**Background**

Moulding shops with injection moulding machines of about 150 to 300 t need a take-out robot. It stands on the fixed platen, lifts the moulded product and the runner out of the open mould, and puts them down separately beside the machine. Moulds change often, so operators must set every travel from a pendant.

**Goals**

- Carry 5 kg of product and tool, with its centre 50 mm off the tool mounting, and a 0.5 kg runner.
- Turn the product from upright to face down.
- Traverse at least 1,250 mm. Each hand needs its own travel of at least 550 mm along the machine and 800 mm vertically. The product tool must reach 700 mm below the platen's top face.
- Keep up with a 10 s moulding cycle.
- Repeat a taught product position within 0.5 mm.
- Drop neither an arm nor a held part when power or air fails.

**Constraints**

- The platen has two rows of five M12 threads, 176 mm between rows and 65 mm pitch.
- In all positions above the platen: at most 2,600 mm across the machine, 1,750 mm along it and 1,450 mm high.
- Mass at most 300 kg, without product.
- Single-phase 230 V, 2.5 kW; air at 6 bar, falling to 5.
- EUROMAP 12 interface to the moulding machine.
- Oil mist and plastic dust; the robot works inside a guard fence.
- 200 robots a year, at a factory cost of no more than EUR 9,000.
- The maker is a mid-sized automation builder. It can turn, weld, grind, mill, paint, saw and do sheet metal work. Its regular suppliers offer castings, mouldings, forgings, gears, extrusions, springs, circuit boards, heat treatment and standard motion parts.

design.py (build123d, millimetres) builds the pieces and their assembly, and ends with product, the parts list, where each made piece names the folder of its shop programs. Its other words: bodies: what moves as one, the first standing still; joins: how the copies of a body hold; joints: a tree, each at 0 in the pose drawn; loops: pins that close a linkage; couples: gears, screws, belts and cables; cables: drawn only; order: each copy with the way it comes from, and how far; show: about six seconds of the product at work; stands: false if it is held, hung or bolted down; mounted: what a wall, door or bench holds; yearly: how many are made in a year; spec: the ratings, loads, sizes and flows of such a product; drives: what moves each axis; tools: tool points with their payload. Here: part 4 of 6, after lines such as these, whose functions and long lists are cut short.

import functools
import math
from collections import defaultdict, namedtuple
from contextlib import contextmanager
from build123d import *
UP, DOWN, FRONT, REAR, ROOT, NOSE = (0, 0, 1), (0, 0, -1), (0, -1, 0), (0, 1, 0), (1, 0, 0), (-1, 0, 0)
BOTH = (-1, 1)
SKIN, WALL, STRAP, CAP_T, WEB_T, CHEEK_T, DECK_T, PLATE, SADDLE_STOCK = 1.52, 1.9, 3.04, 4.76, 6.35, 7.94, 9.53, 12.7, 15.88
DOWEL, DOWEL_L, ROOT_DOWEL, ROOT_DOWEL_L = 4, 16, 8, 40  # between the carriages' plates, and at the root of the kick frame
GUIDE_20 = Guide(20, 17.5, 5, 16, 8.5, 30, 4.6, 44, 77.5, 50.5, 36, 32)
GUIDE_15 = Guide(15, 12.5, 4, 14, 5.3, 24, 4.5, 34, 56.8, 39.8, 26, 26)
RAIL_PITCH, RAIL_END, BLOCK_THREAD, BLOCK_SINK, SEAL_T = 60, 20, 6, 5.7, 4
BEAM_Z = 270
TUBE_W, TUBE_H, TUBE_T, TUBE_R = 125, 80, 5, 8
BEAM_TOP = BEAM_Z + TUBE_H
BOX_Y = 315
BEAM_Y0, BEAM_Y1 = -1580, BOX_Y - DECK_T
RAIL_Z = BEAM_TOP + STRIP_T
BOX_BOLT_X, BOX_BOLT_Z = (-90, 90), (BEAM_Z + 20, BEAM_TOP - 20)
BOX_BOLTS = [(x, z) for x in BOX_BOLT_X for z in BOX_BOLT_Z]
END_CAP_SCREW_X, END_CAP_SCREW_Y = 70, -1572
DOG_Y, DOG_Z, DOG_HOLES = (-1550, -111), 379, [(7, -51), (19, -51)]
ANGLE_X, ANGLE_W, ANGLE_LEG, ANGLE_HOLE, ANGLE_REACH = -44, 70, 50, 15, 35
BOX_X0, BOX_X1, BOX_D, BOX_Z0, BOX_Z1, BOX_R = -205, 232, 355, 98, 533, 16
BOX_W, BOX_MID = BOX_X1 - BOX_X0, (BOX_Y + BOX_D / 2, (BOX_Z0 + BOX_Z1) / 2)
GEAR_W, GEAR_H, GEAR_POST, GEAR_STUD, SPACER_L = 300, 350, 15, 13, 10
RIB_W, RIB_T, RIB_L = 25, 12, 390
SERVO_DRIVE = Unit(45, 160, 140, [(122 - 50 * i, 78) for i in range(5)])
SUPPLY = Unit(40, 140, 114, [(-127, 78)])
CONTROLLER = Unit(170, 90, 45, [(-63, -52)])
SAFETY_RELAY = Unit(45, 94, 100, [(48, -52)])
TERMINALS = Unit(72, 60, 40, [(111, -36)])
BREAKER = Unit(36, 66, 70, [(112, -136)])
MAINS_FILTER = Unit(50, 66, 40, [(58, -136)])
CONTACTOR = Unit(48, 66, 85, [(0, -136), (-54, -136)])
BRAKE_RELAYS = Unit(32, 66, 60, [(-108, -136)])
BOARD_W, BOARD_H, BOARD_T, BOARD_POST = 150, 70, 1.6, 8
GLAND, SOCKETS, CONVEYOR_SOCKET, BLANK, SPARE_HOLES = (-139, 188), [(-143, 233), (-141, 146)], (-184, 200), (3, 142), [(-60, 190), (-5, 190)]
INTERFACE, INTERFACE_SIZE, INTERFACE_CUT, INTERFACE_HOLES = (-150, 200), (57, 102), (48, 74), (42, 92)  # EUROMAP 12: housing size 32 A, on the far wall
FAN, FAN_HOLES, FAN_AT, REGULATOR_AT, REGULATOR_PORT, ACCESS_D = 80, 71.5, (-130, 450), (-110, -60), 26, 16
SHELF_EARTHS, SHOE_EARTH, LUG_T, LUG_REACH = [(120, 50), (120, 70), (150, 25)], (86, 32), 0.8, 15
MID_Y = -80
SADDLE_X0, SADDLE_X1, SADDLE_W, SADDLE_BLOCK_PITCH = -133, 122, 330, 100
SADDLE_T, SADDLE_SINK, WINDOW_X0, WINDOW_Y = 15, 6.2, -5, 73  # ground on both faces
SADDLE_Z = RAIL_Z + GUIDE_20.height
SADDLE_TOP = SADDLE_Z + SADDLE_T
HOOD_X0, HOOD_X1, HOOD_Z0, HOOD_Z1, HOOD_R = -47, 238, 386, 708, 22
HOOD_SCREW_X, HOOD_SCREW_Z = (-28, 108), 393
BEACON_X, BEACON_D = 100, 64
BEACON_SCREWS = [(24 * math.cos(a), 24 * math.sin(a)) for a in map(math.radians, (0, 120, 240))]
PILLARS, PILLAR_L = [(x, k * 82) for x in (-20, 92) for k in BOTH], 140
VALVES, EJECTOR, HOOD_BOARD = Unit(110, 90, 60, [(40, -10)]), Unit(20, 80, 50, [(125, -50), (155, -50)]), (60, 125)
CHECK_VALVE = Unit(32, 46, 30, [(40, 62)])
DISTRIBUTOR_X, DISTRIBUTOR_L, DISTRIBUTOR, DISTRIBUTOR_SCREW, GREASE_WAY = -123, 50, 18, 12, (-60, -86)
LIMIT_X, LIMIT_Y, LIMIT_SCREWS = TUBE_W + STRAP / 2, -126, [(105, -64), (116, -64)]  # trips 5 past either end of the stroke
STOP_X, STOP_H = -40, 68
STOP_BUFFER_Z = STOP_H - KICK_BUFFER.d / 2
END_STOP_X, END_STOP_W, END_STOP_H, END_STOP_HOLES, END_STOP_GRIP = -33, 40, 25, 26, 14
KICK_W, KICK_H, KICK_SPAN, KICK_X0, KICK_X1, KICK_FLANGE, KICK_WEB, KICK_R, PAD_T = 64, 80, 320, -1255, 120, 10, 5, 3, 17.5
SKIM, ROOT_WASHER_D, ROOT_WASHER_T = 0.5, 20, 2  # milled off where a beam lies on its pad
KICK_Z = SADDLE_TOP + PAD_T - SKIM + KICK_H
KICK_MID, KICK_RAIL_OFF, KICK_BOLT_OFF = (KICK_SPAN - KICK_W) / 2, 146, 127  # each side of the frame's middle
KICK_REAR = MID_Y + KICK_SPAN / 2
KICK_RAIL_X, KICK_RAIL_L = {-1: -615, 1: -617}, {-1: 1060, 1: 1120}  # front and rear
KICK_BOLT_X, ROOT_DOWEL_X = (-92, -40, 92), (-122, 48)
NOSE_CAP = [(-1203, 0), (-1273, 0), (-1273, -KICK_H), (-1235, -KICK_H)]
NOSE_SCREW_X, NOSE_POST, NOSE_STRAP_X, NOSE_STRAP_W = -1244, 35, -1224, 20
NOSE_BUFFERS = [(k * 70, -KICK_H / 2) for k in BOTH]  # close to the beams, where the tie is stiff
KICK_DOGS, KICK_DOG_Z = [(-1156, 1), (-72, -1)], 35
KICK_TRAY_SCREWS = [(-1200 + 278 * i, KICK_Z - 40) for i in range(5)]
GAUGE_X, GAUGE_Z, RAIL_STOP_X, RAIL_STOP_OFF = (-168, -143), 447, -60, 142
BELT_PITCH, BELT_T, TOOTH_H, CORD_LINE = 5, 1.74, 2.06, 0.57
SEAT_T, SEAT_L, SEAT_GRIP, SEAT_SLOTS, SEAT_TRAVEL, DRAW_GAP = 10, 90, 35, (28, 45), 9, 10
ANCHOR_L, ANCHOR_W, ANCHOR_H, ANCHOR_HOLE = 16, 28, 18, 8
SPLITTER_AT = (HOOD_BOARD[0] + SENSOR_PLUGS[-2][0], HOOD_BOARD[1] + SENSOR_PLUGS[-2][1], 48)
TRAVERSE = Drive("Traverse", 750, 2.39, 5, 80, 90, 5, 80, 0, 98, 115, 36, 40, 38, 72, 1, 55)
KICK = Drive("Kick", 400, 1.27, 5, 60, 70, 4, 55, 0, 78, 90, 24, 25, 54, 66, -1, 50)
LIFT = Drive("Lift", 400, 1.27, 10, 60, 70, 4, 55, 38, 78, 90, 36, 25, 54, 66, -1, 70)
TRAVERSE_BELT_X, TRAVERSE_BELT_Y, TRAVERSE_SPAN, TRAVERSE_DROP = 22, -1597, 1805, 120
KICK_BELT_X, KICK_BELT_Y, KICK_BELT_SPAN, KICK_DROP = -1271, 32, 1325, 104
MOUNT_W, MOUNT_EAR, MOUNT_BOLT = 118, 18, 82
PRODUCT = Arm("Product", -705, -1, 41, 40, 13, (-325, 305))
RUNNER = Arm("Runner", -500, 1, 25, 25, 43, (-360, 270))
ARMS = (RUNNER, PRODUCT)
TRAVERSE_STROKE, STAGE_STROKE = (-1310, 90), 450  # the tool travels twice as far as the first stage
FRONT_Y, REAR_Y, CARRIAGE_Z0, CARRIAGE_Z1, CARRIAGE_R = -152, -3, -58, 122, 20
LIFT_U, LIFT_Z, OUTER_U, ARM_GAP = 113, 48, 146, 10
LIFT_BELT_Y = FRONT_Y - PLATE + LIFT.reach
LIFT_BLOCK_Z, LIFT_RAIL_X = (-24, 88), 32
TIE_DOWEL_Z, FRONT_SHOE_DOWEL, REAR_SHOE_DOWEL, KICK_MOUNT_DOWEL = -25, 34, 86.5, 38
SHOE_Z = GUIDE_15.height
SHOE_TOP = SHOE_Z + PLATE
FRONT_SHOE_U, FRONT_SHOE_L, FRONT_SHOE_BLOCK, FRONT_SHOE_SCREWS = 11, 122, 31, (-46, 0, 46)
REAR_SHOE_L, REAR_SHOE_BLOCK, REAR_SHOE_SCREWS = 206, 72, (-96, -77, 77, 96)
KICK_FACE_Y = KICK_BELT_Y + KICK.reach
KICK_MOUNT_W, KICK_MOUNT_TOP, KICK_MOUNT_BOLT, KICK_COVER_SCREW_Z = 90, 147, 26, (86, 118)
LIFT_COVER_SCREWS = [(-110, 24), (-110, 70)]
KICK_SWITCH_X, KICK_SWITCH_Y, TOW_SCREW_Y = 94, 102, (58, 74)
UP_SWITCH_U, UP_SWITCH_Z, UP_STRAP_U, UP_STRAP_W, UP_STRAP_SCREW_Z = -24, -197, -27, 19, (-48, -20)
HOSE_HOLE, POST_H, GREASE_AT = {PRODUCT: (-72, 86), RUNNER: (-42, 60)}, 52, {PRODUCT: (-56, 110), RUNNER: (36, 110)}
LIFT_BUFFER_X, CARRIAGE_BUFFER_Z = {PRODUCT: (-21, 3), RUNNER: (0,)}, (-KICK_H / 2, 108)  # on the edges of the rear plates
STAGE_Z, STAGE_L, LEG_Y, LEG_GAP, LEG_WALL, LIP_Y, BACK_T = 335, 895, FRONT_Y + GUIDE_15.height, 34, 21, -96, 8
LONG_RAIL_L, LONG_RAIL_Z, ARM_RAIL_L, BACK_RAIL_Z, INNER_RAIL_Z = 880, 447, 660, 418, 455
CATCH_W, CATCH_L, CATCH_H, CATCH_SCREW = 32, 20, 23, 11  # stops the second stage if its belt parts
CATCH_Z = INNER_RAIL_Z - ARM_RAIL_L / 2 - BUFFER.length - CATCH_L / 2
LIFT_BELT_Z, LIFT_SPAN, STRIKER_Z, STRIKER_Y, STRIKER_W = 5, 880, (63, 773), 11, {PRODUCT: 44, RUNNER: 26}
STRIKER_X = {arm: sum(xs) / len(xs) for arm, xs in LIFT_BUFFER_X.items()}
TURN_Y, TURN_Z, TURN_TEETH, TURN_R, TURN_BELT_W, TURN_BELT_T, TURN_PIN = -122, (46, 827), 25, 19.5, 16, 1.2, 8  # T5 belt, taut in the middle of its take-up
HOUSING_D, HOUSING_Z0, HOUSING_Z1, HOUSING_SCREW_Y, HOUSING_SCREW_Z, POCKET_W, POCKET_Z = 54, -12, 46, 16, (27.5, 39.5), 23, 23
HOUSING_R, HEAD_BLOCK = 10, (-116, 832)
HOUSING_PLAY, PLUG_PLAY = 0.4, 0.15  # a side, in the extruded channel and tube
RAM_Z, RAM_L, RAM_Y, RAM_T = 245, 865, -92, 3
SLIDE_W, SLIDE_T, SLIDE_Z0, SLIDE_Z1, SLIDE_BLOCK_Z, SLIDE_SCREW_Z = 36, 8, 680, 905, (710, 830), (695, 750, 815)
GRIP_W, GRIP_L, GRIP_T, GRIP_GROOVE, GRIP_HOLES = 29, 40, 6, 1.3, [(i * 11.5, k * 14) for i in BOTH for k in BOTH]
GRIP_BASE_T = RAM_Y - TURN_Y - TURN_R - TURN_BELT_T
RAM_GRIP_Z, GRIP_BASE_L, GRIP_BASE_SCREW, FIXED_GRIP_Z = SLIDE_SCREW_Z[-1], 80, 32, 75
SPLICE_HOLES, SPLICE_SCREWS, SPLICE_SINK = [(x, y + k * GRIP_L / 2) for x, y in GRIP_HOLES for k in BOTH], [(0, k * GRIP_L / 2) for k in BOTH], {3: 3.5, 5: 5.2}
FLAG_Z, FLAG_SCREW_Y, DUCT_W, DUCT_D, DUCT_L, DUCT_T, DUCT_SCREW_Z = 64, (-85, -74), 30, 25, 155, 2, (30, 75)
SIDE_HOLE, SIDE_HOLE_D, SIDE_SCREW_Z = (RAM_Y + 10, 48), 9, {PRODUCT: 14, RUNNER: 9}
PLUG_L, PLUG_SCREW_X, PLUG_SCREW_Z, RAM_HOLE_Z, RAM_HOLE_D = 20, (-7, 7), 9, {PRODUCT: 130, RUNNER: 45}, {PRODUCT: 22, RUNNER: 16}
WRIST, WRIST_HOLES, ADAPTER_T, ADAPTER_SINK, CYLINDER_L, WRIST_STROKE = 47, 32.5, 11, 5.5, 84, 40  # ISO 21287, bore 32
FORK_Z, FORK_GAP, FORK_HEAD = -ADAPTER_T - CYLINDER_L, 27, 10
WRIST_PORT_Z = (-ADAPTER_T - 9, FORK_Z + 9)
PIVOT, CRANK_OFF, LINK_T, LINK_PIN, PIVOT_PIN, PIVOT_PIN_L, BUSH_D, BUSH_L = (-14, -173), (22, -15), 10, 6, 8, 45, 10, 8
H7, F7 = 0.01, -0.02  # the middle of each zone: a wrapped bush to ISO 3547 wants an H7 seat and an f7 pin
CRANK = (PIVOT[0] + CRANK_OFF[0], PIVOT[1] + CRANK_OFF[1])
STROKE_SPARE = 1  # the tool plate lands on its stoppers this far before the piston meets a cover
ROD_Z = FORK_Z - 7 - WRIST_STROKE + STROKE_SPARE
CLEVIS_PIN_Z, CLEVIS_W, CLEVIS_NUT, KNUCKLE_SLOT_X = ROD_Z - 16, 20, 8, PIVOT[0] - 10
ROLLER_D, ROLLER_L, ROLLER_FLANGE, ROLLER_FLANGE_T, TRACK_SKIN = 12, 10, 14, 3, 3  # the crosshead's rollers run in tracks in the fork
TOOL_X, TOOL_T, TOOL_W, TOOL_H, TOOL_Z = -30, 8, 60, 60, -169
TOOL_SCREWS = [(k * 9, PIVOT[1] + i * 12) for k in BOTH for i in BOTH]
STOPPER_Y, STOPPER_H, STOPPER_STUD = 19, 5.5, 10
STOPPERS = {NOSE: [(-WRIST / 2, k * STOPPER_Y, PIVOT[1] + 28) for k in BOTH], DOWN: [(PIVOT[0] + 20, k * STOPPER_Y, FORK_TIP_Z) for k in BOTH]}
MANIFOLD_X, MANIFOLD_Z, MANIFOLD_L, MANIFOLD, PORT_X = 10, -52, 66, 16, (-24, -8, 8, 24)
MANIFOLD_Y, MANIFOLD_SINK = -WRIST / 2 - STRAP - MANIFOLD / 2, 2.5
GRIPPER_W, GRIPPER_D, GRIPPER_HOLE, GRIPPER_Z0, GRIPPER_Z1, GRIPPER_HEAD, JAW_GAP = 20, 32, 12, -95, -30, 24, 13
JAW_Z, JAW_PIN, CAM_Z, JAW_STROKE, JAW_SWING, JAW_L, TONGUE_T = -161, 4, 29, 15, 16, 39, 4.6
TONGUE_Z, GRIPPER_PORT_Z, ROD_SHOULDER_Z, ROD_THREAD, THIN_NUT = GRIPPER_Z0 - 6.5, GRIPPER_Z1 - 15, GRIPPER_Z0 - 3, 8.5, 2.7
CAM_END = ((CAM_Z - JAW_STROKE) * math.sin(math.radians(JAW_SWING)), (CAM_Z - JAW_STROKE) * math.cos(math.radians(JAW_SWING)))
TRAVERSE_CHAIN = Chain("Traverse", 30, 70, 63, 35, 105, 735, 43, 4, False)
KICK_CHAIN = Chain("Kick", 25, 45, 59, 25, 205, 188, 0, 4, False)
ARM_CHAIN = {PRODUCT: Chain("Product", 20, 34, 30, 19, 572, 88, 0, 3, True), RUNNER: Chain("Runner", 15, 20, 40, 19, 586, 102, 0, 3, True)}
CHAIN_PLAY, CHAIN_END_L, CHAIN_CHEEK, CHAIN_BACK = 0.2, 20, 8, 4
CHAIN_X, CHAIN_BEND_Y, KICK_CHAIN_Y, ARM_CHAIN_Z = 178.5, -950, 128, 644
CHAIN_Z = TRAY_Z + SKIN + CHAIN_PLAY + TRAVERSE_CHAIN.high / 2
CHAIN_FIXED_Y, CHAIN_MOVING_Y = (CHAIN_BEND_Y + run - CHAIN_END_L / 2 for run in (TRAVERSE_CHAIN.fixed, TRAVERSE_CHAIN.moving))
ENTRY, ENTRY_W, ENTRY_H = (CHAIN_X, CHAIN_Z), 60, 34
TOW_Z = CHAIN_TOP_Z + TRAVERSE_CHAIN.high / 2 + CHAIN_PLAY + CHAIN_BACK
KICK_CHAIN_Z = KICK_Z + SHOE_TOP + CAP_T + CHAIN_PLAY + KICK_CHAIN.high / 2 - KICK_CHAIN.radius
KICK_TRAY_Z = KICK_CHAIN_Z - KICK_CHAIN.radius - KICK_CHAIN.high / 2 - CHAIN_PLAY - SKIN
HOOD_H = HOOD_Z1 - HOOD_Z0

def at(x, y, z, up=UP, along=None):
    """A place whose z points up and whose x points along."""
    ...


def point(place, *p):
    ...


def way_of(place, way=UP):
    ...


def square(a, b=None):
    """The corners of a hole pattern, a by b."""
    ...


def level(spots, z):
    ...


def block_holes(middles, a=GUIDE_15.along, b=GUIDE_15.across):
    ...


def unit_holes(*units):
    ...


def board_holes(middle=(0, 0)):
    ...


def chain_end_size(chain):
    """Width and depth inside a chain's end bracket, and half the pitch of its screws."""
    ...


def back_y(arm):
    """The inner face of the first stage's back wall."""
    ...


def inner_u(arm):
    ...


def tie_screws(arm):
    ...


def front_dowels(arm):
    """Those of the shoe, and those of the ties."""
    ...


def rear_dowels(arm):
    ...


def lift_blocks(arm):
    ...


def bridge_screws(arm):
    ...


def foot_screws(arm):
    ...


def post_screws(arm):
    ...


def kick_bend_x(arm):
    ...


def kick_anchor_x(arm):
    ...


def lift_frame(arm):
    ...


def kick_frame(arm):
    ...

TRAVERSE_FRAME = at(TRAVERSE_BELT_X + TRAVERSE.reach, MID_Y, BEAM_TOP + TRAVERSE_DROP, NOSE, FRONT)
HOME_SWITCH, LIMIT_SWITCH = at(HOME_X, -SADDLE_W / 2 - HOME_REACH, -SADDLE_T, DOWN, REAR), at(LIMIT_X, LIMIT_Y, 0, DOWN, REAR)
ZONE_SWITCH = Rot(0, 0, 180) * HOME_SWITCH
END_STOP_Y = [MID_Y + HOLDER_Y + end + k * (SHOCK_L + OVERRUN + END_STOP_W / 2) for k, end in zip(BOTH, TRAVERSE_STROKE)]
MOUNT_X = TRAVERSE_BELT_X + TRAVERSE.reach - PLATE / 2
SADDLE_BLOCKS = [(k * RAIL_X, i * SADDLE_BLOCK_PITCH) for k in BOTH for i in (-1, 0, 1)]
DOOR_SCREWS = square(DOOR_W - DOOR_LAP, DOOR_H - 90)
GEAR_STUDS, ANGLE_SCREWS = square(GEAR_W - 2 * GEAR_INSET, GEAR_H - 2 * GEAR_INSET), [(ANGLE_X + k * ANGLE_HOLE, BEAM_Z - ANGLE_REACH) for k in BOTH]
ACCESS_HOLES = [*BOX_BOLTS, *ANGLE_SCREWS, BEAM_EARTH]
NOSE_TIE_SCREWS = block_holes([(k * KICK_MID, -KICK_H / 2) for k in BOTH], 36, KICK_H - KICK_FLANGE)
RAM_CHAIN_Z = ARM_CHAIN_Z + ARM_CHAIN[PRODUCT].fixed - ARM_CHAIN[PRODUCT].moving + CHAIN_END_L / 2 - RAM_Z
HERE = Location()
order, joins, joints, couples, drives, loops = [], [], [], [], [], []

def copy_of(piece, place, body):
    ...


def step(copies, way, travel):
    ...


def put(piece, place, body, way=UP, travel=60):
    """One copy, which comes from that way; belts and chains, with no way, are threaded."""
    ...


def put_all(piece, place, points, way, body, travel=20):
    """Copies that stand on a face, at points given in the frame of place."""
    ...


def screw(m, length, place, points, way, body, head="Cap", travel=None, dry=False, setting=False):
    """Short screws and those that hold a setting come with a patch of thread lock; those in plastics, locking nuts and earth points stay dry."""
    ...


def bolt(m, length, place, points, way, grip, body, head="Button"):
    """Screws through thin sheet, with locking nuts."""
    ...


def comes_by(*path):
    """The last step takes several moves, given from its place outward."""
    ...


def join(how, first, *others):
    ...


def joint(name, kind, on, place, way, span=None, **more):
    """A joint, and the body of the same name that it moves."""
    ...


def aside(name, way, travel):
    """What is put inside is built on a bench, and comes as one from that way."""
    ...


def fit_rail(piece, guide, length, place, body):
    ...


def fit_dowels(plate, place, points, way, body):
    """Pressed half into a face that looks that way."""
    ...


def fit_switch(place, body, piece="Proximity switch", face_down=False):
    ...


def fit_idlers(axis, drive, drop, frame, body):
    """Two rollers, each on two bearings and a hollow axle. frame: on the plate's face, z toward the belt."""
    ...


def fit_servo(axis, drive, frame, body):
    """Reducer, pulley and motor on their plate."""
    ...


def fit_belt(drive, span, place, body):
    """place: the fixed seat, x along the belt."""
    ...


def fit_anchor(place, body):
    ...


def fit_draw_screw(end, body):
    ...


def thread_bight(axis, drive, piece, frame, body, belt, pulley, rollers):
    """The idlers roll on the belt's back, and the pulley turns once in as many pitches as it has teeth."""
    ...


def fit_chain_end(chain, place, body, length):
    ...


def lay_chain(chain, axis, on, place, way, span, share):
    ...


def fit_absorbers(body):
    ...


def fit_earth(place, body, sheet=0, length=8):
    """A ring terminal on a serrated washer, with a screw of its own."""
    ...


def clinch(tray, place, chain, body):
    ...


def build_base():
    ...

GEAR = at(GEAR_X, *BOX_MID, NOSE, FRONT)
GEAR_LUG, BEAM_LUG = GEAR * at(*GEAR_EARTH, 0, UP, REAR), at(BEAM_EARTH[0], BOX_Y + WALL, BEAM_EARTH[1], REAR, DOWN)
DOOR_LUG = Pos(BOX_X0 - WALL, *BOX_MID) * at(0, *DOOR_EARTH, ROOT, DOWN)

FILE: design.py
def build_control_box():
    def wall(spots, y=BOX_Y):
        return [(x, y, z) for x, z in spots]

    through_door, from_far_wall = ((0, 60, 0), (0, 0, 40), (-BOX_W, 0, 0)), ((0, -60, 0), (-BOX_W, 0, 0))
    front, back, far = Pos(BOX_X0 - WALL, *BOX_MID), Pos(BOX_X1, *BOX_MID), BOX_Y + BOX_D
    with aside("control box", REAR, 60):
        shell = put("Box shell", Pos(0, BOX_Y, BOX_Z0), "frame")
        join("weld", shell, *(put("Box rib", Pos(x, BOX_Y + WALL, sum(BOX_BOLT_Z) / 2), "frame", (k, 0, 0), 150) for k, x in zip(BOTH, BOX_BOLT_X)))
        with aside("door frame", NOSE, 60):
            frame = put("Box frame", front, "frame")
            join("press", frame, *put_all("Clinch nut", front, [(WALL, *p) for p in DOOR_SCREWS], ROOT, "frame"))
        join("weld", shell, frame, put("Box back", back, "frame", ROOT))  # TIG corner seams
        put_all("Mains gland", HERE, wall([GLAND]), FRONT, "frame")
        put_all("Round socket", HERE, wall(SOCKETS), FRONT, "frame")
        put_all("Lock nut M25", HERE, wall([GLAND, *SOCKETS], BOX_Y + WALL), REAR, "frame")
        comes_by(*through_door)
        put_all("Conveyor socket", HERE, wall([CONVEYOR_SOCKET]), FRONT, "frame")
        bolt(3, 12, HERE, wall([(CONVEYOR_SOCKET[0], CONVEYOR_SOCKET[1] + k * 18) for k in BOTH], BOX_Y - 5), FRONT, 5 + WALL, "frame", "Cap")
        comes_by(*through_door)
        put_all("Blanking plate", HERE, wall([BLANK], BOX_Y + WALL), REAR, "frame")
        comes_by(*through_door)
        screw(3, 5, HERE, wall(block_holes([BLANK], 32, 32)), FRONT, "frame", "Button")
        join("snap", shell, *put_all("Entry grommet", HERE, wall([ENTRY]), FRONT, "frame"))
        put_all("Interface socket", HERE, wall([INTERFACE], far), REAR, "frame")
        bolt(4, 12, HERE, wall(block_holes([INTERFACE], *INTERFACE_HOLES), far + 4), REAR, 4 + WALL, "frame")
        comes_by(*from_far_wall)
        step([copy_of("Gear plate stud", GEAR * at(*p, -CAP_T, DOWN), "frame") for p in GEAR_STUDS], NOSE, BOX_W + 20)
        screw(5, 10, back, [(WALL, *p) for p in GEAR_STUDS], ROOT, "frame", "Button")
        put_all("Filter regulator", back, [(WALL, *REGULATOR_AT)], ROOT, "frame")
        bolt(4, 12, back, [(WALL + 3, REGULATOR_AT[0] + k * 28, REGULATOR_AT[1]) for k in BOTH], ROOT, WALL + 3, "frame")
        for k in BOTH:  # shop air comes in at the rear
            put_all("Regulator push-in fitting", back, [(WALL + REGULATOR_PORT, REGULATOR_AT[0] + k * 20, REGULATOR_AT[1])], (0, k, 0), "frame")
    screw(8, 25, HERE, wall(BOX_BOLTS, BOX_Y + WALL + RIB_T), REAR, "frame")
    fit_earth(BEAM_LUG, "frame", length=10)
    angle = Pos(ANGLE_X, BOX_Y, BEAM_Z)
    put("Box angle", angle, "frame", NOSE, 30)
    screw(5, 10, angle, [(k * ANGLE_HOLE, -ANGLE_REACH, -CAP_T) for k in BOTH], DOWN, "frame", "Button")
    screw(5, 8, angle, [(k * ANGLE_HOLE, WALL, -ANGLE_REACH) for k in BOTH], REAR, "frame", "Button")
    comes_by(*through_door)
    with aside("electrics", NOSE, BOX_W):
        put("Gear plate", GEAR, "frame")
        for name, unit in (("Servo drive", SERVO_DRIVE), ("Power supply", SUPPLY), ("Controller", CONTROLLER), ("Breaker", BREAKER),
                           ("Mains filter", MAINS_FILTER), ("Contactor", CONTACTOR), ("Safety relay", SAFETY_RELAY), ("Brake relays", BRAKE_RELAYS), ("Terminal strip", TERMINALS)):
            fit_units(name, unit, GEAR, "frame")
        fit_earth(GEAR_LUG, "frame")
    put_all("Locking nut M5", GEAR, level(GEAR_STUDS, 0), UP, "frame", BOX_W)
    put_all("Fan", HERE, wall([FAN_AT], far - WALL), FRONT, "frame")
    comes_by(*from_far_wall)
    bolt(4, 35, HERE, wall(block_holes([FAN_AT], FAN_HOLES, FAN_HOLES), far), REAR, WALL + 25, "frame")
    comes_by(*from_far_wall)
    join("snap", shell, *put_all("Hole plug", HERE, wall(ACCESS_HOLES, far), REAR, "frame"))
    with aside("door", NOSE, 60):
        put("Box door", front, "frame")
        fit_earth(DOOR_LUG, "frame", WALL)
    screw(4, 8, front, [(-WALL, *p) for p in DOOR_SCREWS], NOSE, "frame", "Button")


def fit_units(name, unit, plate, body):
    put_all(name, plate, level(unit.spots, 0), UP, body)
    screw(4, 8, plate, level(unit_holes(unit), 3), UP, body, "Button", dry=True)


def fit_board(place, body):
    put_all("Board post", place, level(board_holes(), 0), UP, body)
    put("Output board", place * Pos(0, 0, BOARD_POST), body, way_of(place), 20)
    screw(3, 6, place, level(board_holes(), BOARD_POST + BOARD_T), UP, body, dry=True)


SADDLE = Pos(0, MID_Y, SADDLE_TOP)
SHELF = SADDLE * Pos(0, 0, PILLAR_L + CAP_T)
SHELF_LUGS = [SHELF * Pos(*spot) for spot in SHELF_EARTHS]

def build_traverse():
    body = joint("traverse", "slide", "frame", Pos(0, MID_Y, SADDLE_Z), REAR, TRAVERSE_STROKE)
    with aside("saddle", FRONT, 1700):
        saddle = put("Saddle", SADDLE, body)
        for x, y in SADDLE_BLOCKS:
            step([copy_of(piece, at(x, MID_Y + y, RAIL_Z, UP, FRONT), body) for piece in ("Traverse block", "Traverse block seal")], DOWN, 10)
        screw(5, 14, SADDLE, level(block_holes(SADDLE_BLOCKS, GUIDE_20.across, GUIDE_20.along), -SADDLE_SINK), UP, body)
        fit_absorbers(body)
        put("Grease distributor", SADDLE * Pos(DISTRIBUTOR_X, 0, 0), body)
        screw(4, 25, SADDLE, [(DISTRIBUTOR_X, k * DISTRIBUTOR_SCREW, DISTRIBUTOR) for k in BOTH], UP, body)
        for switch in (HOME_SWITCH, ZONE_SWITCH):
            fit_switch(SADDLE * switch, body)
        with aside("limit switch", UP, 30):
            put("Limit strap", SADDLE, body)
            fit_switch(SADDLE * LIMIT_SWITCH, body, "Limit switch")
        screw(4, 10, SADDLE, level(LIMIT_SCREWS, CAP_T), UP, body)
        with aside("traverse drive", UP, 80):
            put("Traverse motor mount", TRAVERSE_FRAME, body)
            pulley = fit_servo(body, TRAVERSE, TRAVERSE_FRAME, body)
            rollers = fit_idlers(body, TRAVERSE, TRAVERSE_DROP, TRAVERSE_FRAME * Pos(0, 0, PLATE), body)
        screw(6, 30, SADDLE, [(MOUNT_X, k * MOUNT_BOLT, MOUNT_EAR) for k in BOTH], UP, body)
    for y in END_STOP_Y:
        stop = Pos(END_STOP_X, y, BEAM_TOP)
        put("End stop", stop, "frame")
        screw(6, 20, stop, level(square(END_STOP_HOLES), END_STOP_GRIP), UP, "frame", setting=True)
    belt, end = fit_belt(TRAVERSE, TRAVERSE_SPAN, at(TRAVERSE_BELT_X, TRAVERSE_BELT_Y, BEAM_TOP, UP, REAR), "frame")
    thread_bight(body, TRAVERSE, "Traverse belt bight", TRAVERSE_FRAME, body, belt, pulley, rollers)
    fit_draw_screw(end, "frame")
    for y in DOG_Y:
        dog = at(TUBE_W + STRAP / 2, y, DOG_Z, ROOT)
        put("Limit dog", dog, "frame", ROOT)
        screw(4, 8, dog, level(DOG_HOLES, STRAP / 2), UP, "frame", "Button")
    cap = Pos(0, BEAM_Y0, BEAM_Z)
    with aside("end cap", FRONT, 50):
        join("weld", put("End cap", cap, "frame"), *(put("End cap cheek", cap * Pos(k * (TUBE_W + 0.5 + SKIN / 2), 0, 0), "frame", (k, 0, 0)) for k in BOTH))
    for z, way in ((BEAM_Z - SKIN, DOWN), (BEAM_TOP + SKIN, UP)):
        screw(4, 8, HERE, [(k * END_CAP_SCREW_X, END_CAP_SCREW_Y, z) for k in BOTH], way, "frame", "Button")
    put("Root stop", SADDLE * Pos(STOP_X, 0, 0), body)
    screw(6, 50, SADDLE, [(STOP_X + 10, k * 15, 38) for k in BOTH], UP, body)
    put_all("Kick buffer", SADDLE, [(STOP_X, 0, STOP_BUFFER_Z)], NOSE, body)
    return saddle


def build_kick_frame(saddle):
    body = "traverse"
    for k, name in zip(BOTH, ("Front kick beam", "Rear kick beam")):
        put("Kick pad", SADDLE * Pos(0, k * KICK_BOLT_OFF, 0), body)
        put(name, Pos(0, MID_Y + k * KICK_MID, KICK_Z), body)
        floor = PAD_T - SKIM + KICK_FLANGE
        join("press", saddle, *put_all(f"Dowel pin {ROOT_DOWEL}x{ROOT_DOWEL_L}", SADDLE, [(x, k * KICK_BOLT_OFF, floor - ROOT_DOWEL_L) for x in ROOT_DOWEL_X], UP, body, KICK_H + 40))
        bolts = [(x, k * KICK_BOLT_OFF, floor) for x in KICK_BOLT_X]
        put_all("Washer M10", SADDLE, bolts, UP, body, KICK_H)
        screw(10, 40, SADDLE * Pos(0, 0, ROOT_WASHER_T), bolts, UP, body, travel=KICK_H + 40, setting=True)
        fit_rail("Long kick rail" if k > 0 else "Kick rail", GUIDE_15, KICK_RAIL_L[k], Pos(KICK_RAIL_X[k], MID_Y + k * KICK_RAIL_OFF, KICK_Z), body)
    fit_anchor(Pos(RAIL_STOP_X, MID_Y - RAIL_STOP_OFF, KICK_Z), body)
    with aside("kick tray", REAR, 20):
        tray = put("Kick tray", Pos(0, KICK_REAR, KICK_TRAY_Z), body)
        anchors = [Pos(kick_anchor_x(arm), KICK_CHAIN_Y, KICK_TRAY_Z + SKIN) for arm in ARMS]
        for anchor in anchors:
            clinch(tray, anchor, KICK_CHAIN, body)
    screw(4, 8, HERE, [(x, KICK_REAR + SKIN, z) for x, z in KICK_TRAY_SCREWS], REAR, body, "Button")
    for anchor in anchors:
        fit_chain_end(KICK_CHAIN, anchor, body, 35)
    for x, k in KICK_DOGS:
        holes = [(x + k * u, KICK_Z + KICK_DOG_Z + v) for u, v in DOG_HOLES]
        put_all("Spacer", HERE, [(u, KICK_REAR, z) for u, z in holes], REAR, body)
        put("Limit dog", at(x, KICK_REAR + SPACER_L + STRAP / 2, KICK_Z + KICK_DOG_Z, (0, -k, 0), (k, 0, 0)), body, REAR, 10)
        screw(4, 20, HERE, [(u, KICK_REAR + SPACER_L + STRAP, z) for u, z in holes], REAR, body)
    for x in GAUGE_X:
        gauge = at(x, MID_Y - KICK_SPAN / 2, GAUGE_Z, FRONT)
        put("Vacuum switch", gauge, body, FRONT)
        screw(3, 20, gauge, [(0, k * 11, 15) for k in BOTH], UP, body)


def build_wrist(place, ram):
    x, z = PIVOT
    rod = joint("wrist rod", "slide", ram, place * Pos(0, 0, FORK_Z), UP, (0, WRIST_STROKE - 2 * STROKE_SPARE))
    flip = joint("wrist", "hinge", ram, place * Pos(x, 0, z), FRONT, (0, 90))
    swing = joint("wrist link", "hinge", rod, place * Pos(0, 0, CLEVIS_PIN_Z), FRONT)
    loops.append({"between": [swing, flip], "at": point(place, CRANK[0], 0, CRANK[1]), "axis": FRONT})

    def pin(d, length, u, v, body, way=FRONT):
        return put(f"Dowel pin {d}x{length}", place * at(u, length / 2, v, FRONT), body, way, 50)

    with aside("wrist", DOWN, 40):
        barrel, piston = step([copy_of("Wrist cylinder", place, ram), copy_of("Wrist piston rod", place, rod)], UP, 10)
        put_all("Rod stud, thread lock", place, [(0, 0, ROD_Z - CLEVIS_NUT)], DOWN, rod)
        clevis = put("Rod clevis", place * Pos(0, 0, ROD_Z), rod, DOWN)
        with aside("wrist fork", DOWN, 120):
            put("Wrist fork", place, ram)
            for k in BOTH:
                put_all("Crosshead roller", place, [(0, k * (CLEVIS_W / 2 + 0.2), CLEVIS_PIN_Z)], (0, k, 0), rod)
                comes_by((0, -k * ROLLER_L, 0), (WRIST, 0, 0))
        put("Wrist link", place * at(0, 0, CLEVIS_PIN_Z, FRONT, (CRANK[0], 0, CRANK[1] - CLEVIS_PIN_Z)), swing, DOWN)
        join("press", pin(LINK_PIN, 40, 0, CLEVIS_PIN_Z, rod, REAR), clevis)
        put("Wrist adapter", place, ram)
        screw(5, 100, place, level(square(WRIST_HOLES), -ADAPTER_SINK), UP, ram)
        with aside("wrist knuckle", DOWN, 70):
            knuckle = put("Wrist knuckle", place, flip)
            for k in BOTH:
                join("press", knuckle, *put_all("Wrist bush", place, [(x, k * (FORK_GAP / 2 - 0.2 - BUSH_L), z)], (0, k, 0), flip))
        join("press", pin(LINK_PIN, 26, *CRANK, flip), knuckle)
        put("Wrist pivot pin", place * at(x, PIVOT_PIN_L / 2, z, FRONT), ram, FRONT, 50)
        put_all("Set screw, thread lock", place, [(x - (PIVOT_PIN + F7) / 2 - 5, k * STOPPER_Y, z) for k in BOTH], NOSE, ram, 8)
        for way, spots in STOPPERS.items():  # screwed in or out until the tool plate stands true
            put_all("Stopper bolt, thread lock", place * Pos(Vector(way) * (-TOOL_X - WRIST / 2 - STOPPER_H)), spots, way, ram, STOPPER_STUD + 1)
        put("Tool plate", place * Pos(TOOL_X, 0, TOOL_Z), flip, NOSE)
        screw(4, 10, place, [(TOOL_X - TOOL_T + 4.6, *p) for p in TOOL_SCREWS], NOSE, flip)
        put_all("Wrist push-in fitting", place, [(0, WRIST / 2, port) for port in WRIST_PORT_Z], REAR, ram)
    for k in BOTH:
        screw(4, 10, place, [(u, k * PRODUCT.tube / 2, PLUG_SCREW_Z) for u in PLUG_SCREW_X], (0, k, 0), ram)
        screw(4, 10, place, [(k * PRODUCT.tube / 2, 0, SIDE_SCREW_Z[PRODUCT])], (k, 0, 0), ram)
    put("Manifold hanger", place * Pos(0, -WRIST / 2, 0), ram, FRONT)
    screw(4, 10, place, [(k * 6, -WRIST / 2 - STRAP, -ADAPTER_T / 2) for k in BOTH], FRONT, ram)
    manifold = place * Pos(MANIFOLD_X, MANIFOLD_Y, MANIFOLD_Z)
    put("Tool manifold", manifold, ram, FRONT)
    screw(3, 16, manifold, [(u, MANIFOLD_SINK - MANIFOLD / 2, 0) for u in (0, 16)], FRONT, ram)
    for k in BOTH:
        for kind, ports in (("Vacuum", PORT_X[:2]), ("Manifold", PORT_X[2:])):
            put_all(f"{kind} push-in fitting", manifold, [(u, 0, k * MANIFOLD / 2) for u in ports], (0, 0, k), ram, 7)
    # With the tool upright, where its weight asks most, the lever is 18.1: the push gives 7.3 N m at 5 bar and 8.7 at 6. Face down the lever is 15.7
    drives.append({"joint": flip, "by": [barrel, piston], "rated": 7.2, "peak": 8.7, "speed": 225})


def build_gripper(place, ram):
    rod = joint("grip", "slide", ram, place * Pos(0, 0, GRIPPER_Z0), DOWN, (0, JAW_STROKE))
    with aside("sprue gripper", DOWN, 40):
        barrel, piston = step([copy_of("Gripper cylinder", place, ram), copy_of("Gripper piston rod", place, rod)], UP, 10)
        put("Gripper adapter", place, ram)
        put_all("Cap screw M4x16", place, [(0, k * GRIPPER_HOLE, -21) for k in BOTH], UP, ram, 60)
        for k in BOTH:
            put_all("Gripper push-in fitting", place, [(0, k * GRIPPER_D / 2, GRIPPER_PORT_Z)], (0, k, 0), ram)
        put("Thin nut M5", place * Pos(0, 0, TONGUE_Z), rod, DOWN)
        tongue = put("Gripper tongue", place * Pos(0, 0, TONGUE_Z), rod, DOWN)
        fork = put("Gripper fork", place * Pos(0, 0, GRIPPER_Z0), ram, DOWN)
        screw(4, 30, place, [(0, k * GRIPPER_HOLE, GRIPPER_Z0 - GRIPPER_HEAD + 1) for k in BOTH], DOWN, ram, travel=85)
        for k, side in zip(BOTH, ("front", "rear")):
            pivot = place * at(0, 0, JAW_Z, UP, (k, 0, 0))
            jaw = joint(f"{side} jaw", "hinge", ram, pivot, (k, 0, 0), (0, JAW_SWING))
            put("Gripper jaw", pivot, jaw, (0, k, 0), 30)
            loops.append({"between": [jaw, rod], "type": "slot", "at": point(pivot, 0, 0, CAM_Z), "axis": ROOT, "along": (0, k * CAM_END[0], CAM_END[1] - CAM_Z)})
        join("press", put("Dowel pin 4x20", place * at(-GRIPPER_W / 2, 0, JAW_Z, ROOT), ram, ROOT), fork)
        join("press", put("Dowel pin 4x12", place * at(-6, 0, JAW_Z + CAM_Z, ROOT), rod, ROOT), tongue)
    for k in BOTH:
        screw(4, 10, place, [(k * RUNNER.tube / 2, 0, SIDE_SCREW_Z[RUNNER])], (k, 0, 0), ram)
    # The rod pulls the jaws shut: bore 16 less the rod, at 5 and 6 bar. At 5 bar each jaw presses a sprue of 6 with 80 N, or about 48 after friction, greased
    drives.append({"joint": rod, "by": [barrel, piston], "rated": 86, "peak": 103, "speed": 150})


def build_stages(arm, stage, ram):
    """Both stages with their guides and belts, and the hand."""
    name, s, back = arm.name, arm.side, back_y(arm)
    first, second = Pos(arm.x, 0, STAGE_Z), Pos(arm.x, 0, RAM_Z)
    put(f"{name} first stage", first, stage)
    fit_rail("Arm rail", GUIDE_15, ARM_RAIL_L, first * at(0, back, INNER_RAIL_Z, FRONT, UP), stage)
    if arm is PRODUCT:
        guides = [at(k * LIFT_RAIL_X, LEG_Y, 0, FRONT, UP) for k in BOTH]
        for guide in guides:
            fit_rail("Long arm rail", GUIDE_15, LONG_RAIL_L, first * Pos(0, 0, LONG_RAIL_Z) * guide, stage)
    else:
        guides = [at(0, back + BACK_T, 0, REAR, UP)]
        fit_rail("Arm rail", GUIDE_15, ARM_RAIL_L, first * Pos(0, 0, BACK_RAIL_Z) * guides[0], stage)
    for z in LIFT_BLOCK_Z:
        step([copy_of("Guide block", Pos(arm.x, 0, KICK_Z + z) * guide, f"{name.lower()} kick") for guide in guides], UP, STAGE_L)
    catch = first * at(0, back, CATCH_Z, FRONT)
    with aside(f"{name.lower()} catch", DOWN, 150):
        put("Stage catch", catch, stage)
        put_all("Buffer", catch, [(0, CATCH_L / 2, CATCH_H / 2)], REAR, stage)
    screw(5, 30, catch, [(k * CATCH_SCREW, 0, CATCH_H) for k in BOTH], UP, stage, setting=True)
    for z in SLIDE_BLOCK_Z:
        put("Guide block", second * at(0, back, z, FRONT, UP), ram, UP, 320)
    slide = second * at(0, RAM_Y + arm.tube, 0, FRONT)
    put(f"{name} slide plate", slide * Pos(0, SLIDE_Z0, 0), ram, UP, 320)
    screw(4, 8, slide, level(block_holes([(0, z) for z in SLIDE_BLOCK_Z]), -4.6), UP, ram)
    with aside(f"{name.lower()} second stage", DOWN, RAM_L):
        tube = put(f"{name} second stage", second, ram)
        join("snap", tube, *put_all(f"{name} hose bush", second, [(0, RAM_Y + arm.tube, RAM_HOLE_Z[arm])], REAR, ram))
        if arm is PRODUCT:
            put("Hose duct", second * Pos(0, RAM_Y + arm.tube, 0), ram, REAR)
            screw(3, 5, second, [(0, RAM_Y + arm.tube + DUCT_T, z) for z in DUCT_SCREW_Z], REAR, ram, "Button", 40)
    screw(5, 10, slide, [(0, z, RAM_T) for z in SLIDE_SCREW_Z], UP, ram, travel=60)
    grip = second * at(0, RAM_Y, RAM_GRIP_Z, FRONT)
    base = put("Grip base", grip, ram, FRONT)
    put("Grip nut plate", grip * Pos(0, 0, -RAM_T), ram, UP, 100)
    screw(4, 12, grip, [(0, k * GRIP_BASE_SCREW, GRIP_BASE_T - 4.6) for k in BOTH], UP, ram)
    fit_chain_end(ARM_CHAIN[arm], slide * at(0, RAM_CHAIN_Z, 0, UP, REAR), ram, 45 if arm is PRODUCT else 30)
    stand_off = 0 if arm is PRODUCT else SPACER_L
    if stand_off:
        put_all("Spacer", second, [(-s * arm.tube / 2, y, FLAG_Z) for y in FLAG_SCREW_Y], (-s, 0, 0), ram)
    flag = second * Pos(-s * ((arm.tube + STRAP) / 2 + stand_off), 0, FLAG_Z)
    put("Arm flag", flag, ram, (-s, 0, 0))
    screw(3, 6 + stand_off, flag, [(-s * STRAP / 2, y, 0) for y in FLAG_SCREW_Y], (-s, 0, 0), ram)

    wheels = []
    for end, z, way in zip(("foot", "head"), TURN_Z, (DOWN, UP)):
        housing = first * at(-s * HOUSING_PLAY, TURN_Y, z, way, (way[2], 0, 0))
        axle = housing * at(0, 0, 0, ROOT)
        wheel = joint(f"{name.lower()} {end} pulley", "hinge", stage, housing, ROOT)
        with aside(wheel, FRONT, 40):
            shell = put("Bright pulley housing" if (arm, way) == (RUNNER, DOWN) else "Pulley housing", housing, stage)
            pulley, _ = step([copy_of("Telescope pulley", axle, wheel), copy_of("Telescope pulley bearings", axle, stage)], way_of(housing, DOWN), 40)
            join("press", put("Dowel pin 8x32", axle * Pos(0, 0, -16), stage, way_of(axle), 40), shell)
        holes = [(-s * (LEG_WALL if arm is PRODUCT else arm.half), TURN_Y + HOUSING_SCREW_Y, z + way[2] * dz) for dz in HOUSING_SCREW_Z]
        put_all("Washer M5", first, holes, (-s, 0, 0), stage, 30)
        screw(5, 14 if arm is PRODUCT else 16, first * Pos(-s, 0, 0), holes, (-s, 0, 0), stage, travel=45, setting=True)
        wheels.append((wheel, pulley))
    put(f"{name} foot bridge", first, stage, FRONT)
    screw(4, 16, first, level(foot_screws(arm), -WEB_T), DOWN, stage)
    screw(5, 20, first, [(-s * HOUSING_PLAY, TURN_Y, -WEB_T)], DOWN, stage, setting=True)
    band = put("Telescope belt", first * at(0, TURN_Y, sum(TURN_Z) / 2, ROOT, DOWN), stage, None)
    put("Belt grip", grip * Pos(0, 0, GRIP_BASE_T + TURN_BELT_T), ram, FRONT, 20)
    screw(3, 16, grip, level(GRIP_HOLES, GRIP_BASE_T + TURN_BELT_T + GRIP_T), UP, ram, setting=True)

    belt, _ = fit_belt(LIFT, LIFT_SPAN, first * at(s * arm.half, LIFT_BELT_Y, LIFT_BELT_Z, (s, 0, 0), UP), stage)
    bridge = first * Pos(0, 0, STAGE_L)
    put(f"{name} head bridge", bridge, stage)
    screw(4, 16, bridge, level(bridge_screws(arm), WEB_T), UP, stage)
    screw(5, 25, bridge, [(s * (arm.half + SEAT_T / 2), LIFT_BELT_Y, WEB_T)], UP, stage, setting=True)
    put_all("Locking nut M5", bridge, [(-s * HOUSING_PLAY, TURN_Y, WEB_T)], UP, stage)  # draws the head pulley up
    put_all("Tension screw, thread lock", first, [(-s * HOUSING_PLAY, TURN_Y, TURN_Z[1] + HOUSING_Z1 + 46)], UP, stage, 61)
    put_all(f"{name} striker", first, [(STRIKER_X[arm], back + BACK_T, z) for z in STRIKER_Z], REAR, stage)
    put_all("Cap screw M4x25", first, [(STRIKER_X[arm] + k * ANCHOR_HOLE, back + BACK_T + ANCHOR_H, z) for k in BOTH for z in STRIKER_Z], REAR, stage, 50)
    if arm is PRODUCT:
        fit_anchor(first * at(arm.half, *HEAD_BLOCK, ROOT), stage)
    (build_wrist if arm is PRODUCT else build_gripper)(second * Pos(0, RAM_Y + arm.tube / 2, 0), ram)
    return belt, band, wheels, base


def build_arm_unit(arm):
    name, s, here = arm.name, arm.side, Pos(arm.x, 0, KICK_Z)
    other = next(each for each in ARMS if each is not arm)
    parked = {f"{other.name.lower()} kick": other.stroke[other.side > 0]}  # both carriages share the rails: each has its whole stroke once the other has made way
    car = joint(f"{name.lower()} kick", "slide", "traverse", here * Pos(0, MID_Y, SHOE_Z), ROOT, arm.stroke, after=parked)
    stage = joint(f"{name.lower()} lift", "slide", car, here * Pos(0, LIFT_BELT_Y, LIFT_Z), UP, (-STAGE_STROKE, 0))
    ram = joint(f"{name.lower()} telescope", "slide", stage, Pos(arm.x, RAM_Y + arm.tube / 2, RAM_Z + SLIDE_BLOCK_Z[0]), UP, (-STAGE_STROKE, 0))
    front_shoe = here * Pos(s * FRONT_SHOE_U, MID_Y - KICK_RAIL_OFF, SHOE_Z)
    rear_shoe = here * Pos(s * arm.kick, 0, SHOE_Z)
    feet = ((front_shoe, [(k * FRONT_SHOE_BLOCK, 0) for k in (1, -1)]), (rear_shoe, [(k * REAR_SHOE_BLOCK, MID_Y + KICK_RAIL_OFF) for k in (1, -1)]))
    for shoe, spots in feet:
        for spot in spots:
            put("Guide block", shoe * Pos(*spot, -SHOE_Z), car, NOSE, 900)

    with aside(f"{name.lower()} arm", UP, 520):
        belt, band, wheels, base = build_stages(arm, stage, ram)
        splice = here * at(0, FRONT_Y, FIXED_GRIP_Z, REAR)
        put("Tapped belt grip", splice * Pos(0, 0, GRIP_BASE_T + TURN_BELT_T), car, REAR, 20)
        spacer = put("Grip spacer", splice, car, FRONT)
        screw(3, 12, splice, level(SPLICE_HOLES, SPLICE_SINK[3]), DOWN, car, setting=True)
        with aside(f"{name.lower()} lift drive", FRONT, 90):
            plate = put(f"{name} front plate", here, car)
            for spots, y, way in zip(front_dowels(arm), (FRONT_Y - PLATE, FRONT_Y), (FRONT, REAR)):
                fit_dowels(plate, here, [(x, y, z) for x, z in spots], way, car)
            put("Front shoe", front_shoe, car, FRONT)
            screw(5, 25, here, [(s * FRONT_SHOE_U + x, FRONT_Y, SHOE_Z + PLATE / 2) for x in FRONT_SHOE_SCREWS], REAR, car)
            pulley = fit_servo(stage, LIFT, here * lift_frame(arm), car)
            rollers = fit_idlers(stage, LIFT, LIFT_U - arm.half, here * lift_frame(arm) * Pos(0, 0, PLATE), car)
        put_all("Grease tee", here, [(GREASE_AT[arm][0], FRONT_Y - PLATE, GREASE_AT[arm][1])], FRONT, car)
        screw(5, 16, splice, level(SPLICE_SCREWS, SPLICE_SINK[5] - PLATE), DOWN, car, setting=True)
        thread_bight(stage, LIFT, f"{name} lift belt bight", here * lift_frame(arm), car, belt, pulley, rollers)
        put("Inner tie plate", here * Pos(s * inner_u(arm), 0, 0), car, REAR)
        put("Outer tie plate", here * Pos(s * (OUTER_U + PLATE / 2), 0, 0), car, REAR)
        screw(5, 25, here, [(x, FRONT_Y - PLATE, z) for x, z in tie_screws(arm)], FRONT, car)
        with aside(f"{name.lower()} rear plate", REAR, 40):
            plate = put(f"{name} rear plate", here, car)
            for spots, y, way in zip(rear_dowels(arm), (REAR_Y + PLATE, REAR_Y), (REAR, FRONT)):
                fit_dowels(plate, here, [(x, y, z) for x, z in spots], way, car)
            kick_rollers = fit_idlers(car, KICK, KICK_DROP, here * at(s * arm.kick, REAR_Y + PLATE, KICK_DROP, REAR, NOSE), car)
            shoe = put("Rear shoe", rear_shoe, car, REAR, 90)
            fit_dowels(shoe, rear_shoe, [(k * KICK_MOUNT_DOWEL, KICK_FACE_Y - PLATE / 2, PLATE) for k in BOTH], UP, car)
            screw(5, 25, rear_shoe, [(x, REAR_Y, PLATE / 2) for x in REAR_SHOE_SCREWS], FRONT, car)
            for z, way in ((CARRIAGE_Z0, DOWN), (CARRIAGE_Z1, UP)):
                put_all("Lift buffer", here, [(x, REAR_Y + PLATE / 2, z) for x in LIFT_BUFFER_X[arm]], way, car)
            put("Switch strap", here * at(0, REAR_Y + PLATE + CAP_T / 2, 0, UP, (s, 0, 0)), car, REAR)
            screw(4, 18, here, [(s * UP_STRAP_U, REAR_Y, z) for z in UP_STRAP_SCREW_Z], FRONT, car)
            fit_switch(here * at(s * UP_SWITCH_U, REAR_Y + PLATE, UP_SWITCH_Z, FRONT, UP), car)
        screw(5, 25, here, [(x, REAR_Y + PLATE, z) for x, z in tie_screws(arm)], REAR, car)
        y, way = (FRONT_Y - PLATE + BLOCK_SINK, FRONT) if arm is PRODUCT else (REAR_Y + PLATE - BLOCK_SINK, REAR)
        screw(4, 12, here, [(x, y, z) for x, z in block_holes(lift_blocks(arm))], way, car)
        with aside(f"{name.lower()} kick drive", UP, 90):
            put("Kick motor mount", here * kick_frame(arm), car)
            kick_pulley = fit_servo(car, KICK, here * kick_frame(arm), car)
        screw(6, 25, rear_shoe, [(k * KICK_MOUNT_BOLT, KICK_FACE_Y - PLATE / 2, 0) for k in (-1, 0, 1)], DOWN, car)
        if arm is PRODUCT:  # keeps the two carriages apart
            put_all("Buffer", here, [(REAR_SHOE_L / 2 - arm.kick, REAR_Y + PLATE / 2, z) for z in CARRIAGE_BUFFER_Z], ROOT, car)
        chain, face = ARM_CHAIN[arm], RAM_Y + arm.tube
        with aside(f"{name.lower()} chain post", UP, 30):
            put(f"{name} chain post", here * Pos(0, face, CARRIAGE_Z1), car)
            fit_chain_end(chain, at(arm.x - 2 * chain.radius, face, ARM_CHAIN_Z + CHAIN_END_L / 2, FRONT, UP), car, 45 if arm is PRODUCT else 30)
        screw(4, 10, here, level(post_screws(arm), CARRIAGE_Z1 + STRAP), UP, car)
    for shoe, spots in feet:
        screw(4, 12, shoe, level(block_holes(spots), PLATE - BLOCK_SINK), UP, car)
    fit_switch(rear_shoe * at(s * KICK_SWITCH_X, KICK_SWITCH_Y, PLATE, UP, FRONT), car, face_down=True)
    fit_earth(carriage_lug(arm), car)
    tow = rear_shoe * Pos(s * REAR_SHOE_BLOCK, 0, PLATE)
    put("Tow strap", tow, car)
    screw(4, 12, tow, [(0, y, CAP_T) for y in TOW_SCREW_Y], UP, car)
    lay_chain(KICK_CHAIN, car, "traverse", kick_chain_place(arm), ROOT, arm.stroke, 0.5)
    fit_chain_end(KICK_CHAIN, tow * Pos(0, KICK_CHAIN_Y, CAP_T), car, 35)
    lay_chain(chain, ram, car, arm_chain_place(arm), UP, (-STAGE_STROKE, 0), 1)

    # The carriage holds the telescope belt's front run, so its rear run moves the second stage as far again as the first
    (foot, foot_pulley), (head, head_pulley) = wheels
    couples.append({"follows": head, "drive": stage, "ratio": 360 / (TURN_TEETH * BELT_PITCH), "between": [head_pulley, spacer], "belt": band})
    couples.append({"follows": ram, "drive": head, "ratio": TURN_TEETH * BELT_PITCH / 360, "between": [base, head_pulley], "belt": band})
    couples.append({"follows": foot, "drive": head, "between": [foot_pulley, head_pulley], "belt": band})
    return car, here * kick_frame(arm), kick_pulley, kick_rollers


def carriage_lug(arm):
    return at(arm.x + arm.side * (arm.kick - SHOE_EARTH[0]), SHOE_EARTH[1], KICK_Z + SHOE_TOP, UP, REAR)


def kick_chain_place(arm):
    return at(kick_bend_x(arm), KICK_CHAIN_Y, KICK_CHAIN_Z, (0, -arm.side, 0), (arm.side, 0, 0))


def arm_chain_place(arm):
    chain = ARM_CHAIN[arm]
    return at(arm.x - chain.radius, RAM_Y + arm.tube - CHAIN_PLAY - chain.wide / 2, ARM_CHAIN_Z + chain.fixed, REAR, UP)


TRAVERSE_CHAIN_PLACE = at(CHAIN_X, CHAIN_BEND_Y, CHAIN_Z + TRAVERSE_CHAIN.radius, NOSE, FRONT)

def finish_off(kicks):
    body = "traverse"
    belt, end = fit_belt(KICK, KICK_BELT_SPAN, Pos(KICK_BELT_X, KICK_BELT_Y, KICK_Z), body)
    for car, frame, pulley, rollers in kicks:  # both carriages pull themselves along the one belt
        thread_bight(car, KICK, "Kick belt bight", frame, car, belt, pulley, rollers)
    fit_draw_screw(end, body)
    for arm, (car, *_) in zip(ARMS, kicks):
        s, here = arm.side, Pos(arm.x, 0, KICK_Z)
        put(f"{arm.name} lift cover", here * at(s * (OUTER_U + PLATE), 0, 0, UP, (s, 0, 0)), car)
        screw(4, 8, here, [(s * (OUTER_U + PLATE + SKIN), *p) for p in LIFT_COVER_SCREWS], (s, 0, 0), car, "Button")
        cover = here * Pos(s * arm.kick, 0, 0)
        put("Kick motor cover", cover, car, UP, 80)
        for k in BOTH:
            screw(4, 8, cover, [(k * (KICK_MOUNT_W / 2 + SKIN), KICK_FACE_Y - PLATE / 2, z) for z in KICK_COVER_SCREW_Z], (k, 0, 0), car, "Button")

    tie, nose = Pos(KICK_X0, MID_Y, KICK_Z), Pos(0, MID_Y, KICK_Z)
    put("Nose tie", tie, body, NOSE)
    screw(5, 16, tie, [(-WEB_T, *p) for p in NOSE_TIE_SCREWS], NOSE, body, "Button", setting=True)
    put_all("Buffer post", tie, [(0, *p) for p in NOSE_BUFFERS], ROOT, body)
    put_all("Kick buffer", tie, [(NOSE_POST, *p) for p in NOSE_BUFFERS], ROOT, body)
    strap = nose * Pos(NOSE_STRAP_X, 0, -KICK_H)
    put("Nose strap", strap, body, DOWN, 20)
    screw(5, 16, strap, [(0, k * KICK_MID, -WEB_T) for k in BOTH], DOWN, body, "Button", setting=True)
    with aside("nose cap", NOSE, 80):
        cap = put("Nose cap", nose, body)
        join("weld", cap, *(put("Nose cheek", nose * Pos(NOSE_CAP[1][0], k * (KICK_SPAN / 2 + 0.5 + SKIN / 2), 0), body, (0, k, 0)) for k in BOTH))
    for z, way in ((SKIN, UP), (-KICK_H - SKIN, DOWN)):
        screw(4, 8, nose, [(NOSE_SCREW_X, k * KICK_MID, z) for k in BOTH], way, body, "Button")

    tow, (_, deep, half) = Pos(KICK_X1, MID_Y - KICK_MID, TOW_Z), chain_end_size(TRAVERSE_CHAIN)
    with aside("tow bracket", ROOT, 20):
        put("Tow bracket", tow, body)
        end = at(CHAIN_X, CHAIN_MOVING_Y, TOW_Z - deep - CHAIN_BACK, UP, FRONT)
        put("Traverse chain end", end, body, DOWN)
        screw(4, 40, end, [(0, k * half, 0) for k in BOTH], DOWN, body)
    screw(5, 14, tow, [(CAP_T, k * 18, KICK_Z - KICK_FLANGE / 2 - TOW_Z) for k in BOTH], ROOT, body)
    lay_chain(TRAVERSE_CHAIN, body, "frame", TRAVERSE_CHAIN_PLACE, REAR, TRAVERSE_STROKE, 0.5)
    put_all("Shelf pillar", SADDLE, level(PILLARS, 0), UP, body)
    put("Valve shelf", SHELF, body)
    screw(6, 12, SHELF, level(PILLARS, 0), UP, body)
    fit_units("Valve island", VALVES, SHELF, body)
    fit_units("Vacuum ejector", EJECTOR, SHELF, body)
    fit_units("Wrist check valve", CHECK_VALVE, SHELF, body)
    fit_board(SHELF * Pos(*HOOD_BOARD), body)
    put("Lead splitter", SHELF * Pos(*SPLITTER_AT), body)  # both reed switches of the wrist share one lead
    for lug in SHELF_LUGS:
        fit_earth(lug, body)
    hood = Pos(0, MID_Y, HOOD_Z0)
    with aside("hood", UP, HOOD_H):
        wrap = put("Hood", hood, body)
        join("weld", wrap, put("Hood front", hood * Pos(HOOD_X0, 0, 0), body, NOSE), put("Hood back", hood * Pos(HOOD_X1 - SKIN, 0, 0), body, ROOT))  # TIG corner seams
        beacon = hood * Pos(BEACON_X, 0, HOOD_H + SKIN)
        step([copy_of("Beacon base", beacon, body), copy_of("Beacon lens", beacon, body)], UP, 20)
        screw(4, 10, beacon, level(BEACON_SCREWS, -SKIN), DOWN, body, "Button", dry=True)
    for k in BOTH:
        screw(4, 8, hood, [(x, k * (SADDLE_W / 2 + SKIN), HOOD_SCREW_Z - HOOD_Z0) for x in HOOD_SCREW_X], (0, k, 0), body, "Button")


build_base()
build_kick_frame(build_traverse())
finish_off([build_arm_unit(arm) for arm in ARMS])
build_control_box()


# ---------------------------------------------------------------- cables and hoses

Lead = namedtuple("Lead", "d finish")
MAINS, POWER, ENCODER, MULTICORE, AIR = Lead(11, "black rubber"), Lead(6, "black rubber"), Lead(5, "black rubber"), Lead(8, "grey plastic"), Lead(8, "blue plastic")
HOSE, SIGNAL, SENSOR, GREASE, EARTH = Lead(4, "black plastic"), Lead(4, "grey plastic"), Lead(3, "grey plastic"), Lead(4, "#c9c4a8 plastic"), Lead(4, "#7fae2c plastic")
FEED = Lead(10, "black rubber")  # 3 x 2.5 mm2 like the mains lead, for all that the 16 A breaker alone protects
VACUUM, INTERLOCKS, GREASE_LINE = Lead(6, "black plastic"), Lead(12, "grey plastic"), Lead(4, "#b9732a plastic")  # tube 6 x 4; 32 cores; tube 4 x 2.5
TWIN = Lead(1.5, "red plastic"), Lead(1.5, "black plastic")
cables = []

# Places in the bundles: across, and outward from the chain's bend; for the arms, inward to the bend, and across
TRUNK = {name: 9.5 * (i - 2.5) for i, name in enumerate(("services", "runner kick", "runner lift", "product kick", "product lift", "traverse"))} | {"pressure": -9.5, "24 V": 9.5, "earth": 19}
KICK_HOSES = [(-6, 7.4), (9, -2.1), (9, 2.1), (-9.8, -3.1), (-9.8, 3.1), (9, 6.3), (9, -6.3)]
ARM_HOSES = {PRODUCT: [(5, -4), (4.1, 0), (5, 4), (0, 3.1), (0, -3.1), (-4.1, 0), (-5, 4)], RUNNER: [(-2.1, 0.3), (0, 4), (2.1, 0.3)]}
SIDE_LANE_Y = 175
LEAD_ARCH = {PRODUCT: [(100, -70, 132), (100, -190, 178), (80, -244, 84)], RUNNER: [(62, -60, 134), (44, -170, 160), (56, -218, 74)]}


def via(body, place, *points):
    return [(body, Vector(point(place, *p))) for p in points]
